Robots on our customers' press lines pick up long, narrow steel blanks and pressings that are often still wet with drawing oil.
We need an oval vacuum suction cup for their grippers, to be made by a rubber moulding shop.

1. At 60 kPa of vacuum, the cup pulls 345 N square to the sheet. At the same vacuum, with no pull acting, it resists 324 N sideways.
2. It holds 17 kg level and at rest at 60 kPa, with a safety factor of 2.
3. It takes vacuum as deep as 95 kPa without lasting damage.
4. The clear landing patch on the work is 75 x 145 mm. The robot places the cup within 4 mm in each direction.
5. It takes up 5 mm of height error on flat sheet. It also seals on sheet crowned to a 100 mm radius about the cup's long axis.
6. It leaves no lasting dent in steel sheet 0.7 mm thick.
7. It works in drawing oil, from -10 to +70 °C.
8. It screws onto the gripper's holder, which has a male G1/4 stud (ISO 228-1), 12 mm long, with its own sealing ring. Fitters carry a 17 mm spanner. The air hose has a 6 mm bore, which the cup must not throttle.
9. The cup must stay in line with the gripper when a sheet is picked off-centre.
10. It stands no more than 35 mm high, free, and weighs no more than 100 g.
11. We need 4,000 a year. The shop can take on one new mould, loaded and emptied by hand by one operator.

---

**How much area fits on the strip**

The pull sets the area. 345 N at 0.06 N/mm² needs 5,750 mm² inside the line where the lip seals. The landing patch sets the width: 75 mm less 4 mm of placing error on each side leaves 67 mm, and a soft lip spreads as it is drawn down. I allow 3 mm a side for that, so the free cup can be 60 mm wide.

A round cup of that width, sealing 3.2 mm inside its edge, holds π × 26.8² = 2,260 mm², or 135 N. Three of them would be needed. I stretch the circle instead: (5,750 − 2,260) / 53.6 gives 65 mm of straight side and a cup 125 mm long. Its skirt folds inward under pull, however, and I estimate that such a cup holds 318 to 337 N depending on friction, which is 2 to 8 percent short. Another 5 mm adds up to 5 × 53.6 × 0.06 = 16 N, and the landing patch has no room for more. The cup is therefore 130 x 60 mm, or about 136 x 66 mm when drawn down.

A bellows would give more travel than the 5 mm asked for and would let the sheet sway. I choose a flat cup with one flared skirt and 6 mm from the free lip to an inner stop. On a 100 mm radius the surface drops 100 − √(100² − 30²) = 4.6 mm at the lip when the cup is centred. At the full 4 mm of placing error it drops 6.0 mm on one side, which leaves nothing in hand.

**Thin sheet, oil and the underside**

Without an inner stop, 0.7 mm sheet would span about 53 mm. Even taken as a strip with built-in edges, at 95 kPa it sees 0.095 × 53² / (2 × 0.7²) = 272 MPa, well beyond the yield of soft drawing steel. So the underside carries a tread of rubber ribs. The widest gap left is the well round the air bore, about 14 mm across, where the same sum gives 19 MPa.

The tread also carries the sideways load by friction, so oil has to leave it. Grooves 2 mm wide and 4 mm deep part the ribs and lead to the bore. A shallow oval groove, 1.5 mm wide, wipes the faces without weakening the ribs.

If the grooves ended under the tread, a seated sheet could shut the vacuum off from the room under the shoulder and lose that area. Each groove that runs outward therefore goes on as a drain, 1.5 mm wide and 0.5 mm deep in the shoulder's underside, to about 26 mm from the centre line. Outside the drains the lip is smooth and unbroken.

Under pull the shoulder wants to fold inward, which shrinks the sealed area. I run the ribs out to about 20 mm from the centre line, beyond the deck wall at 17.8 mm, to brace it. The skirt thins from a little over 5 mm below the wall to 1.7 mm at the lip's edge, so that the lip can still follow the sheet.

The rubber is nitrile, 60 Shore A. Natural rubber would swell in drawing oil.

**A backbone for a long cup**

The port sits in the middle and the pull is spread over the whole length, so the deck needs a stiff plate. Half the pull on the full area, 180 N, acts about 28.4 mm from the centre, and the port's ring reacts at about 5.5 mm. That is 4.1 N·m. The most heavily stressed section is beside the port's hole, with 13 mm of metal left. At 3 mm thick its modulus is 13.1 × 3² / 6 = 19.7 mm³ and the stress is 210 MPa. At 95 kPa it rises to 330 MPa.

- **S420MC steel, 3 mm:** it yields at 420 MPa and holds at both pressures.
- **S355 steel, 3 mm:** it yields at 355 MPa, which leaves only 7 percent in hand at 95 kPa.
- **S420MC steel, 2.5 mm:** it would see about 480 MPa at 95 kPa and stay bent.
- **Aluminium 6082-T6, 3 mm:** it yields at about 250 MPa and would also bend at 95 kPa.

The plate is 100 x 30 mm, with 2.8 mm of rubber round its edge and 2 mm above it. Two 18 mm windows and two 10 mm holes let the rubber tie its upper and lower layers together, so the joint does not rest on adhesive alone. At 4,000 a year I have the plate laser cut, which needs no press tool. It is then tumbled, because a burr would cut the rubber, and zinc plated.

**Joining the port without letting it turn**

A steel port welded to the plate is the obvious joint. The port's 2.8 cm³ would then weigh 22 g, which takes the cup to about 110 g. In aluminium it weighs 7.5 g, so it has to be joined mechanically.

The most twist the grip can pass is the sideways rating, plus 5 percent for the 5 mm added to the cup, at the tread's mean radius: 324 N × 1.05 × 29 mm = 9.9 N·m at 60 kPa, or 15.6 N·m at 95 kPa. A plain riveted rim would resist that only by friction. I cut 16 notches, 0.6 mm deep, round the plate's 16 mm hole. A drift pushed through the port opens its spigot from 10.5 to 11.8 mm and forces metal into the notches over the lower 2 mm. The splines take 16 × 0.6 × 2 mm² × 110 MPa × 8.3 mm = 17.5 N·m at yield, with no play.

The rim is then swaged under the plate to a head 18.5 mm across and 1.2 mm thick. Its shear area is π × 16 × 1.2 = 60 mm², good for 3.8 kN against 570 N at 95 kPa. Going from 15.8 to 18.5 mm stretches the rim by 17 percent. 6061 in the T4 temper allows about 22 percent, while T6 would be likely to crack.

Above the deck the port is a 17 mm hexagon with 12.5 mm of full G1/4 thread, so the 12 mm stud seats on the end face before it runs out of thread. The port is turned, drilled, tapped and parted from bar in one set-up, and the hexagon is milled in a second.

**One mould, loaded by hand**

I compression mould the body round the joined metal. The operator pushes the primed insert, port down, onto a core pin and four stepped pins, lays the rubber on it and closes the press. The core pin fills the thread before any rubber arrives and seals in 4 mm of plain bore beyond it. Its tip forms the 8 mm air bore through a rubber collar in the port's foot.

The four pins hold the plate level and leave blind holes in the deck. 2.3 mm of rubber between the plate and the groove roofs keeps them shut to the vacuum. The mould parts at the lip's outer edge, so no flash crosses the sealing band. If loading and curing take 15 minutes, a single impression needs 1,000 press hours a year.

After moulding, the flash is trimmed and each cup is leak tested on a smooth plate. In service the cup is replaced whole. The spanner holds the hexagon while the holder is tightened, so that torque stays out of the rubber. There is no cable, and the hose ends at the holder.

**Check against the brief**

- **Pull, 345 N: missed at the low estimate.** Allowing for the skirt folding, I estimate 334 to 353 N depending on friction. The low end is 3 percent short and may still be optimistic. The first mouldings need a pull test. The shoulder has to be stiffened to win the last 11 N at the low estimate. A stiffer shoulder will follow crowned sheet less readily, so its thickness has to be worked out against both needs.
- **Sideways, 324 N: to be counted as missed until it is tested.** It needs a friction of 324 / 361 = 0.90, which is doubtful on heavily oiled sheet. The tread needs more wiping edges, how many to be found by sliding trial treads on oiled sheet; more cuts will soften the ribs.
- **17 kg at a factor of 2: to be tested.** The load is 167 N, so the estimate gives a factor of 2.0 to 2.1. The low end, 334 / 167, has nothing in hand and could drop the 17 kg if it were lifted at 1 g. Lifting at 1 g upward would halve the payload. The stiffer shoulder has to provide a margin here too.
- **95 kPa: met for the metal under a steady pull,** with the plate at 330 / 420 = 0.79 of yield. The notches raise the stress locally, so the plate's fatigue life there has to be worked out before release. The rubber and its bond are to be tested.
- **Landing patch: not shown yet.** 136 x 66 mm plus 8 mm of placing error is 144 x 74 mm, which leaves only 1 mm in the length and in the width. That hangs on the 3 mm a side I allowed for the lip's spread, which has to be worked out for the final skirt, and the drawn-down size is to be measured.
- **Height error: met,** with 6 mm against 5 mm.
- **Crowned sheet: to be tested.** The travel is enough for a centred cup, but 4 mm off centre uses all of it. If the lip leaks there, the skirt needs a longer stroke.
- **0.7 mm sheet: met,** at about 19 MPa with the sheet seated on the tread, where soft drawing steel yields at about 140 MPa or more.
- **Oil and temperature: met for the rubber** by the choice of nitrile, which serves from about -30 to +100 °C. The bond is to be tested in oil.
- **Spanner and airway: met,** with a 17 mm hexagon and an 8 mm bore against the 6 mm hose. **Holder: open.** The thread takes the 12 mm stud, but the holder's sealing ring has to land between 13.6 and 17 mm across on the port's end face, which is to be confirmed.
- **Staying in line: met between port and plate,** 17.5 N·m against 15.6 N·m at 95 kPa. The screwed joint to the holder resists twist only by its tightening, so the tightening torque has to be worked out against the 15.6 N·m and then tested.
- **Height: met,** 31.5 mm against 35 mm.
- **Mass: met,** about 95 g: plate 44, port 7.5 and rubber about 43.5. That leaves some 5 g for the stiffer shoulder, so the cup is to be weighed.
- **Volume and tooling: met** with one mould, if the cycle holds.

The rubber under the swaged head is only 1.1 mm thick. That keeps the well 4 mm deep, and I will cut up early mouldings to see that it fills. If it doesn't, the well has to be made shallower under the head.

**Grip still missing from the cup**

The model that follows has neither the stiffer shoulder nor the extra wiping edges. Both have to be in the one mould before it is cut, and they hold up release, because a sheet that drops or slides off the gripper can injure someone.

design.py (build123d, millimetres) builds the pieces and their assembly, and ends with product, the parts list, where each made piece names the folder of its shop programs. Its other words: bodies: what moves as one, the first standing still; joins: how the copies of a body hold; order: each copy with the way it comes from, and how far; show: about six seconds of the product at work; stands: false if it is held, hung or bolted down; mounted: what a wall, door or bench holds; set: formed after fitting; part_of: the larger machine; in_place: wound, tied or threaded where it sits; limbs: a latch, tab or flap that bends as part of its piece; carries: the load of its use; yearly: how many are made in a year; spec: the ratings, loads, sizes and flows of such a product; tools: tool points with their payload.

FILE: design.py
"""Flat oval vacuum suction cup, 60 x 130, nitrile rubber, with a female G1/4 port.

The port is spread and swaged into a notched steel plate, and the rubber is vulcanised round both.
X runs along the cup, Z up the port from the plane of the free lip.
"""
import math

from build123d import *


# Cup, outside. Radii count from the line between the centres of the two round ends.
CUP_LENGTH = 130  # 5 mm over the plain sum for the pull, because the skirt folds inward
CUP_WIDTH = 60
CUP_HEIGHT = 17.3
STRAIGHT = CUP_LENGTH - CUP_WIDTH
LIP_R = CUP_WIDTH / 2
DECK_R = 17.8
DECK_EDGE = 0.2
WALL_HEIGHT = 6
WALL_BLEND = 4
STEP_R = 25.5
STEP_Z = 5.4
STEP_BLEND = 1
LIP_CROWN = 6.5
LIP_EDGE = 1.7
LIP_BLEND = 0.5

# Cup, inside
STROKE = 6  # from the free lip to the face of the tread
LIP_LAND = 0.5  # flat under the lip's edge
BAND_R = 24.5  # where the shoulder's underside turns into the lip's
BAND_Z = 3.9
BAND_CROWN = 9
BAND_BLEND = 5
TREAD_R = 20.5  # the tread's ribs run out to here and brace the shoulder against folding inward
TREAD_BLEND = 5
GROOVE = 2  # drains oil and air from between the ribs
GROOVE_DEPTH = 4
GROOVE_TO = 15
RING_R = 6  # the oval groove that joins them
RIB_CORNER = 0.8
SIDE_RIBS = 8  # along each straight side
END_RIBS = 6  # in each round end
SIPE_R = 11  # an oval groove that wipes the oil off, shallow so that the ribs stay whole
SIPE_WIDTH = 1.5
DRAIN_FROM = 13.8  # each groove runs on as a drain, which keeps the vacuum under the shoulder
DRAIN_TO = 26.2  # the smooth sealing band begins here
DRAIN_WIDTH = 1.5
DRAIN_DEPTH = 0.5  # in the shoulder's underside
DRAIN_ROOT = 0.4
AIR_BORE = 8  # through the rubber collar in the port's foot
ROOF_Z = STROKE + GROOVE_DEPTH
RIB_PITCH = STRAIGHT / SIDE_RIBS
FAN_ANGLE = 180 / END_RIBS

# The skirt bends about its root, just outside the deck wall, until the lip is level with the tread.
ROOT_R = 18.5
ROOT_Z = 9.3
SKIRT_REACH = math.hypot(LIP_R - LIP_LAND - ROOT_R, ROOT_Z)
SKIRT_SWING = round(math.degrees(math.asin(ROOT_Z / SKIRT_REACH) - math.asin((ROOT_Z - STROKE) / SKIRT_REACH)), 1)

# Blind holes left in the deck by the stepped pins that hold the plate in the mould
PIN_ROWS = 15
PIN_D = 6
PIN_SEAT_D = 5  # the ring of bare plate that the pin's shoulder bears on
PIN_LEDGE = 0.4
PIN_HOLE_D = 4  # in the plate; the pin's tip is drawn filling it
COVER = 2  # rubber over the plate

# Reinforcing plate
PLATE_T = 3  # bears the rated pull at under 0.6 of yield
PLATE_WIDTH = 30
SEAT_D = 16  # the hole for the port's spigot
NOTCHES = 16  # round that hole; the spigot is spread into them, which keys it without play
NOTCH_D = 2
NOTCH_DEPTH = 0.6
WINDOW_D = 18  # rubber flows through and ties the deck's two layers together
WINDOW_X = 20.5
ANCHOR_D = 10  # the same at the plate's ends
ANCHOR_X = 42
NOTCH_R = SEAT_D / 2 + NOTCH_DEPTH - NOTCH_D / 2
NOTCH_ANGLE = 360 / NOTCHES
PLATE_Z = CUP_HEIGHT - COVER - PLATE_T

# Port; its origin lies under the flange, on the deck
PORT_HEIGHT = 14.2
HEX_AF = 17
HEX_CHAMFER_ANGLE = 30
FLANGE_D = 22
FLANGE_T = 2
FLANGE_CHAMFER = 0.4
THREAD_D = 13.157  # ISO 228-1 G1/4, 19 threads an inch
THREAD_PITCH = 1.337
TAP_DRILL = 11.8
MOUTH_D = 13.6
THREAD_DEPTH = 12.5  # of full thread: a 12 mm G1/4 stud to ISO 1179 seats on the sealing face
TAP_LEAD = 2 * THREAD_PITCH  # the longest of a form E bottoming tap
TAP_DEPTH = round(THREAD_DEPTH + TAP_LEAD, 1)  # to the tap's tip
DRILL_DEPTH = TAP_DEPTH + 1.5 * THREAD_PITCH
DRILL_POINT = 140
NECK_D = 20  # seats on the plate and covers its notches
SPIGOT_D = SEAT_D - 0.2  # as turned
SPIGOT_BORE = 10.5  # as drilled; a drift opens it to the tap drill's size and so spreads the spigot
SPIGOT_LEAD = 0.4
HEAD_D = 18.5  # the spigot's rim as swaged over the plate
HEAD_T = 1.2
HEAD_ROUND = 0.6
HEX_R = HEX_AF / 2 / math.cos(math.radians(30))
HEAD_SEAT = -COVER - PLATE_T

VACUUM_BAR = 0.95  # the deepest
PULL_N = 345  # at 0.6 bar of vacuum
SHEAR_N = 324  # at 0.6 bar of vacuum, with no pull
PAYLOAD_KG = 17  # at rest, half of the pull

PINS = [(sx * STRAIGHT / 2, sy * PIN_ROWS / 2) for sx in (-1, 1) for sy in (-1, 1)]
WINDOWS = [(sx * WINDOW_X, 0) for sx in (-1, 1)]
ANCHORS = [(sx * ANCHOR_X, 0) for sx in (-1, 1)]


def corner(sketch, r, z):
    """The vertex of a sketch in work that lies at (r, z)."""
    return sketch.vertices().sort_by_distance((r, z, 0))[0]


def radius_at(point):
    """How far a point lies, in plan, from the line between the centres of the round ends."""
    return math.hypot(max(abs(point.X) - STRAIGHT / 2, 0), point.Y)


def make_plate():
    """Steel plate that stiffens the deck and leads the load to the port."""
    with BuildPart() as plate:
        with BuildSketch():
            SlotCenterToCenter(STRAIGHT, PLATE_WIDTH)
        extrude(amount=PLATE_T)
        Hole(SEAT_D / 2)
        with PolarLocations(NOTCH_R, NOTCHES, NOTCH_ANGLE / 2):
            Hole(NOTCH_D / 2)
        with Locations(*PINS):
            Hole(PIN_HOLE_D / 2)
        with Locations(*WINDOWS):
            Hole(WINDOW_D / 2)
        with Locations(*ANCHORS):
            Hole(ANCHOR_D / 2)
    return plate.part


def make_port(rim_length=0):
    """Flanged hexagonal port as swaged; with rim_length, its blank, whose plain spigot stands so far past the plate."""
    corner_drop = (HEX_R - HEX_AF / 2) * math.tan(math.radians(HEX_CHAMFER_ANGLE))
    thread_end = PORT_HEIGHT - THREAD_DEPTH
    drill_end = PORT_HEIGHT - DRILL_DEPTH
    cone = (TAP_DRILL - SPIGOT_BORE) / 2 / math.tan(math.radians(DRILL_POINT / 2))
    with BuildPart() as port:
        # Flange
        with BuildSketch():
            Circle(FLANGE_D / 2)
        extrude(amount=FLANGE_T)
        chamfer(port.edges().sort_by(Axis.Z)[-1], FLANGE_CHAMFER)
        # Hexagon for a 17 mm spanner, its corners chamfered down from the sealing face
        with BuildSketch(Plane.XY.offset(FLANGE_T)):
            RegularPolygon(HEX_R, 6)
        extrude(amount=PORT_HEIGHT - FLANGE_T)
        with BuildSketch(Plane.XZ):
            with Locations((HEX_AF / 2, PORT_HEIGHT)):
                reach = 2 * HEX_R - HEX_AF
                Polygon((0, 0), (reach, -2 * corner_drop), (reach, 0), align=None)
        revolve(axis=Axis.Z, mode=Mode.SUBTRACT)
        # Neck
        with BuildSketch():
            Circle(NECK_D / 2)
        extrude(amount=-COVER)
        # Spigot
        with BuildSketch(Plane.XY.offset(-COVER)):
            Circle((SPIGOT_D if rim_length else SEAT_D) / 2)
        extrude(amount=-PLATE_T - rim_length)
        if rim_length:
            chamfer(port.edges().sort_by(Axis.Z)[0], SPIGOT_LEAD)
        else:
            # Splines, raised in the plate's notches as far up as the drift moves metal, and the head
            with BuildSketch(Plane.XY.offset(HEAD_SEAT)):
                with PolarLocations(NOTCH_R, NOTCHES, NOTCH_ANGLE / 2):
                    Circle(NOTCH_D / 2)
            extrude(amount=drill_end - HEAD_SEAT)
            with BuildSketch(Plane.XY.offset(HEAD_SEAT)):
                Circle(HEAD_D / 2)
            extrude(amount=-HEAD_T)
            fillet(port.edges().sort_by(Axis.Z)[0], HEAD_ROUND)
        # Countersunk G1/4 thread, its run-out, and the bore right through
        with BuildSketch(Plane.XZ):
            Polygon(
                (0, drill_end - cone),
                (SPIGOT_BORE / 2, drill_end - cone),
                (TAP_DRILL / 2, drill_end),
                (TAP_DRILL / 2, PORT_HEIGHT - TAP_DEPTH),
                (THREAD_D / 2, thread_end),
                (THREAD_D / 2, PORT_HEIGHT - (MOUTH_D - THREAD_D) / 2),
                (MOUTH_D / 2, PORT_HEIGHT),
                (0, PORT_HEIGHT),
                align=None,
            )
        revolve(axis=Axis.Z, mode=Mode.SUBTRACT)
        Hole((SPIGOT_BORE if rim_length else TAP_DRILL) / 2)
    return port.part


def cup_section():
    """Half of the cup's cross-section: deck, wall, shoulder, step, lip and tread."""
    wall_foot = (DECK_R, CUP_HEIGHT - WALL_HEIGHT)
    with BuildSketch(Plane.YZ.offset(STRAIGHT / 2)) as section:
        with BuildLine():
            Polyline((BAND_R, BAND_Z), (TREAD_R, STROKE), (0, STROKE), (0, CUP_HEIGHT),
                     (DECK_R, CUP_HEIGHT), wall_foot, (STEP_R, STEP_Z))
            RadiusArc((STEP_R, STEP_Z), (LIP_R, LIP_EDGE), LIP_CROWN)
            Polyline((LIP_R, LIP_EDGE), (LIP_R, 0), (LIP_R - LIP_LAND, 0))
            RadiusArc((BAND_R, BAND_Z), (LIP_R - LIP_LAND, 0), BAND_CROWN)
        make_face()
        fillet(corner(section, DECK_R, CUP_HEIGHT), DECK_EDGE)
        fillet(corner(section, *wall_foot), WALL_BLEND)
        fillet(corner(section, STEP_R, STEP_Z), STEP_BLEND)
        fillet(corner(section, LIP_R, LIP_EDGE), LIP_BLEND)
        fillet(corner(section, BAND_R, BAND_Z), BAND_BLEND)
        fillet(corner(section, TREAD_R, STROKE), TREAD_BLEND)
        with Locations((SIPE_R, STROKE)):
            Circle(SIPE_WIDTH / 2, mode=Mode.SUBTRACT)
    return section.sketch


def grooves():
    """Plan of the deep grooves that part the tread into ribs; all of them lead to the bore."""
    with BuildSketch(Plane.XY.offset(STROKE)) as plan:
        SlotCenterToCenter(STRAIGHT, 2 * RING_R + GROOVE)
        SlotCenterToCenter(STRAIGHT, 2 * RING_R - GROOVE, mode=Mode.SUBTRACT)
        Rectangle(STRAIGHT + 2 * RING_R, GROOVE)
        with GridLocations(RIB_PITCH, 0, SIDE_RIBS + 1, 1):
            Rectangle(GROOVE, 2 * GROOVE_TO)
        for end in (1, -1):
            with Locations((end * STRAIGHT / 2, 0)):
                with PolarLocations(RING_R, END_RIBS - 1, FAN_ANGLE - end * 90, 180 - FAN_ANGLE):
                    Rectangle(GROOVE_TO - RING_R, GROOVE, align=(Align.MIN, Align.CENTER))
        # Open well round the bore
        Rectangle(2 * RIB_PITCH, 2 * RING_R)
        fillet(plan.vertices(), RIB_CORNER)
    return plan.sketch


def drain():
    """The room of one drain, from a groove's end down the underside of the shoulder, running toward +X."""
    slope = math.atan2(STROKE - BAND_Z, BAND_R - TREAD_R)
    middle = (DRAIN_FROM + DRAIN_TO) / 2
    underside = Plane(origin=(middle, 0, STROKE + (TREAD_R - middle) * math.tan(slope)),
                      x_dir=(math.cos(slope), 0, -math.sin(slope)), z_dir=(math.sin(slope), 0, math.cos(slope)))
    with BuildPart() as room:
        with BuildSketch(underside.offset(DRAIN_DEPTH)):
            SlotOverall((DRAIN_TO - DRAIN_FROM) / math.cos(slope), DRAIN_WIDTH)
        extrude(amount=-GROOVE_DEPTH - DRAIN_DEPTH)
        fillet(room.faces().sort_by(Axis(underside.origin, underside.z_dir))[-1].edges(), DRAIN_ROOT)
    return room.part


def cup_skin():
    """The rubber's outside, with the insert's room and the air bore still filled."""
    section, plan, room = cup_section(), grooves(), drain()
    with BuildPart() as skin:
        # One straight side and one round end, then the same turned half round
        extrude(section, amount=STRAIGHT, dir=(-1, 0, 0))
        revolve(section, axis=Axis((STRAIGHT / 2, 0, 0), (0, 0, -1)), revolution_arc=180)
        add(skin.part.rotate(Axis.Z, 180))
        # Grooves and their drains
        extrude(plan, amount=GROOVE_DEPTH, dir=(0, 0, 1), mode=Mode.SUBTRACT)
        for end in (1, -1):
            with GridLocations(RIB_PITCH, 0, SIDE_RIBS + 1, 1):
                add(room, rotation=(0, 0, end * 90), mode=Mode.SUBTRACT)
            with Locations((end * STRAIGHT / 2, 0)):
                with PolarLocations(0, END_RIBS - 1, FAN_ANGLE - end * 90, 180 - FAN_ANGLE):
                    add(room, mode=Mode.SUBTRACT)
        # Pin holes; the rubber under the plate keeps them shut to the vacuum
        with Locations(*[(x, y, CUP_HEIGHT) for x, y in PINS]):
            CounterBoreHole(PIN_HOLE_D / 2, PIN_D / 2, COVER - PIN_LEDGE, COVER + PLATE_T)
            Hole(PIN_SEAT_D / 2, COVER)
    return skin.part


def make_cup():
    """Rubber body, vulcanised round the plate and the port's neck and head."""
    skin, plate, port = cup_skin(), make_plate(), make_port()
    with BuildPart() as cup:
        add(skin)
        with Locations((0, 0, PLATE_Z)):
            add(plate, mode=Mode.SUBTRACT)
        with Locations((0, 0, CUP_HEIGHT)):
            add(port, mode=Mode.SUBTRACT)
        # The neck and the head shut the swaged joint, and the mould's core pin fills the port above the collar
        with BuildSketch(Plane.XY.offset(PLATE_Z)):
            Circle(HEAD_D / 2)
        extrude(amount=PLATE_T + COVER, mode=Mode.SUBTRACT)
        # The core pin's tip forms the air bore
        Hole(AIR_BORE / 2)
    return cup.part


def skirt_limbs():
    """The one unbroken skirt in short lengths, each bending about its own root."""
    end, far = STRAIGHT / 2, LIP_R + 1
    split = ROOT_R * math.cos(math.radians(45))
    # Name, x and y of its span, the centre that it spreads from, and the way that it spreads
    stretches = [(side, (-end, end), (sy * ROOT_R, sy * far), 0, (0, sy)) for side, sy in (("front", -1), ("back", 1))]
    quarter = [("end", (ROOT_R, far), (0, split), 15), ("corner", (split, far), (split, far), 45),
               ("side", (0, split), (ROOT_R, far), 75)]
    for hand, sx in (("left", -1), ("right", 1)):
        for side, sy in (("front", -1), ("back", 1)):
            for name, xs, ys, angle in quarter:
                way = (sx * math.cos(math.radians(angle)), sy * math.sin(math.radians(angle)))
                stretches.append((f"{side} {hand} {name}", [sx * (end + x) for x in xs], [sy * y for y in ys], sx * end, way))
    return [{"name": f"Cup-skirt {name}", "of": "Cup-1",
             "box": [[min(xs), min(ys), -1], [max(xs), max(ys), PLATE_Z]],
             "at": [centre + ROOT_R * u, ROOT_R * v, ROOT_Z], "axis": [v, -u, 0], "range": [0, SKIRT_SWING]}
            for name, xs, ys, centre, (u, v) in stretches]


def skirt_at(share):
    """The skirt at that share of its stroke."""
    return {limb["name"]: share * SKIRT_SWING for limb in skirt_limbs()}


if __name__ == "__main__":
    cup, plate, port = make_cup(), make_plate(), make_port()
    assembly = Compound(children=[
        Location((0, 0, 0)) * cup,  # Cup-1
        Location((0, 0, PLATE_Z)) * plate,  # Plate-1
        Location((0, 0, CUP_HEIGHT)) * port,  # Port-1
    ])

product = {
    "name": "Oval vacuum suction cup 60 x 130, G1/4 female",
    "yearly": 4000,
    "part_of": "robot's vacuum gripper for sheet metal",
    "pieces": {
        "Cup": {"folder": "cup", "material": "rubber NBR", "finish": "#3c3c3e rubber"},
        "Plate": {"folder": "plate", "material": "structural steel S420MC", "finish": "zinc steel"},
        # The T4 temper is ductile enough to be spread and swaged cold
        "Port": {"folder": "port", "material": "aluminium 6061-T4", "finish": "aluminium", "set": True,
                 "threads": [{"male": False, "d": THREAD_D, "pitch": THREAD_PITCH,
                              "from": [0, 0, PORT_HEIGHT], "to": [0, 0, PORT_HEIGHT - THREAD_DEPTH]}]},
    },
    "bodies": {"cup": ["Port-1", "Plate-1", "Cup-1"]},
    # The rubber is vulcanised to the metal through a film of primer and adhesive, which is not drawn
    "joins": [
        ["Port-1", "Plate-1", "stake"],
        ["Cup-1", "Plate-1", "overmould"],
        ["Cup-1", "Port-1", "overmould"],
    ],
    # The skirt is one unbroken ring that bends and stretches through the 6 mm stroke, with no hinges or gaps
    "limbs": skirt_limbs(),
    "order": [
        {"put": ["Plate-1"]},
        {"put": ["Port-1"], "from": [0, 0, 1], "travel": 20},  # then its spigot is spread and its rim swaged
        {"put": ["Cup-1"], "in_place": "poured"},
    ],
    "show": [
        {"move": skirt_at(0.25), "seconds": 1.5},
        {"move": skirt_at(1), "seconds": 1},
        {"move": skirt_at(1), "seconds": 2},
        {"move": skirt_at(0), "seconds": 1.5},
    ],
    "tools": [{"on": "Cup-1", "at": [0, 0, STROKE], "payload_kg": PAYLOAD_KG}],
    "carries": [{"on": ["Cup-1"], "newtons": PULL_N}],
    "stands": False,  # in use it hangs by its port on the gripper's holder
    "mounted": ["Port-1"],
    "spec": {
        "size": [CUP_LENGTH, CUP_WIDTH, CUP_HEIGHT + PORT_HEIGHT],
        "grams": 95,
        "mates": [["Port-1", "G1/4"]],
        "flows": [{"of": "air", "bar": -VACUUM_BAR, "in": [0, 0, STROKE],
                   "out": [0, 0, CUP_HEIGHT + PORT_HEIGHT - 1], "bore": AIR_BORE}],
        "loads": [
            {"on": "Cup-1", "newtons": PULL_N, "way": [0, 0, -1], "at": [0, 0, ROOF_Z]},
            {"on": "Cup-1", "newtons": SHEAR_N, "way": [1, 0, 0], "at": [0, 0, STROKE]},
        ],
    },
}
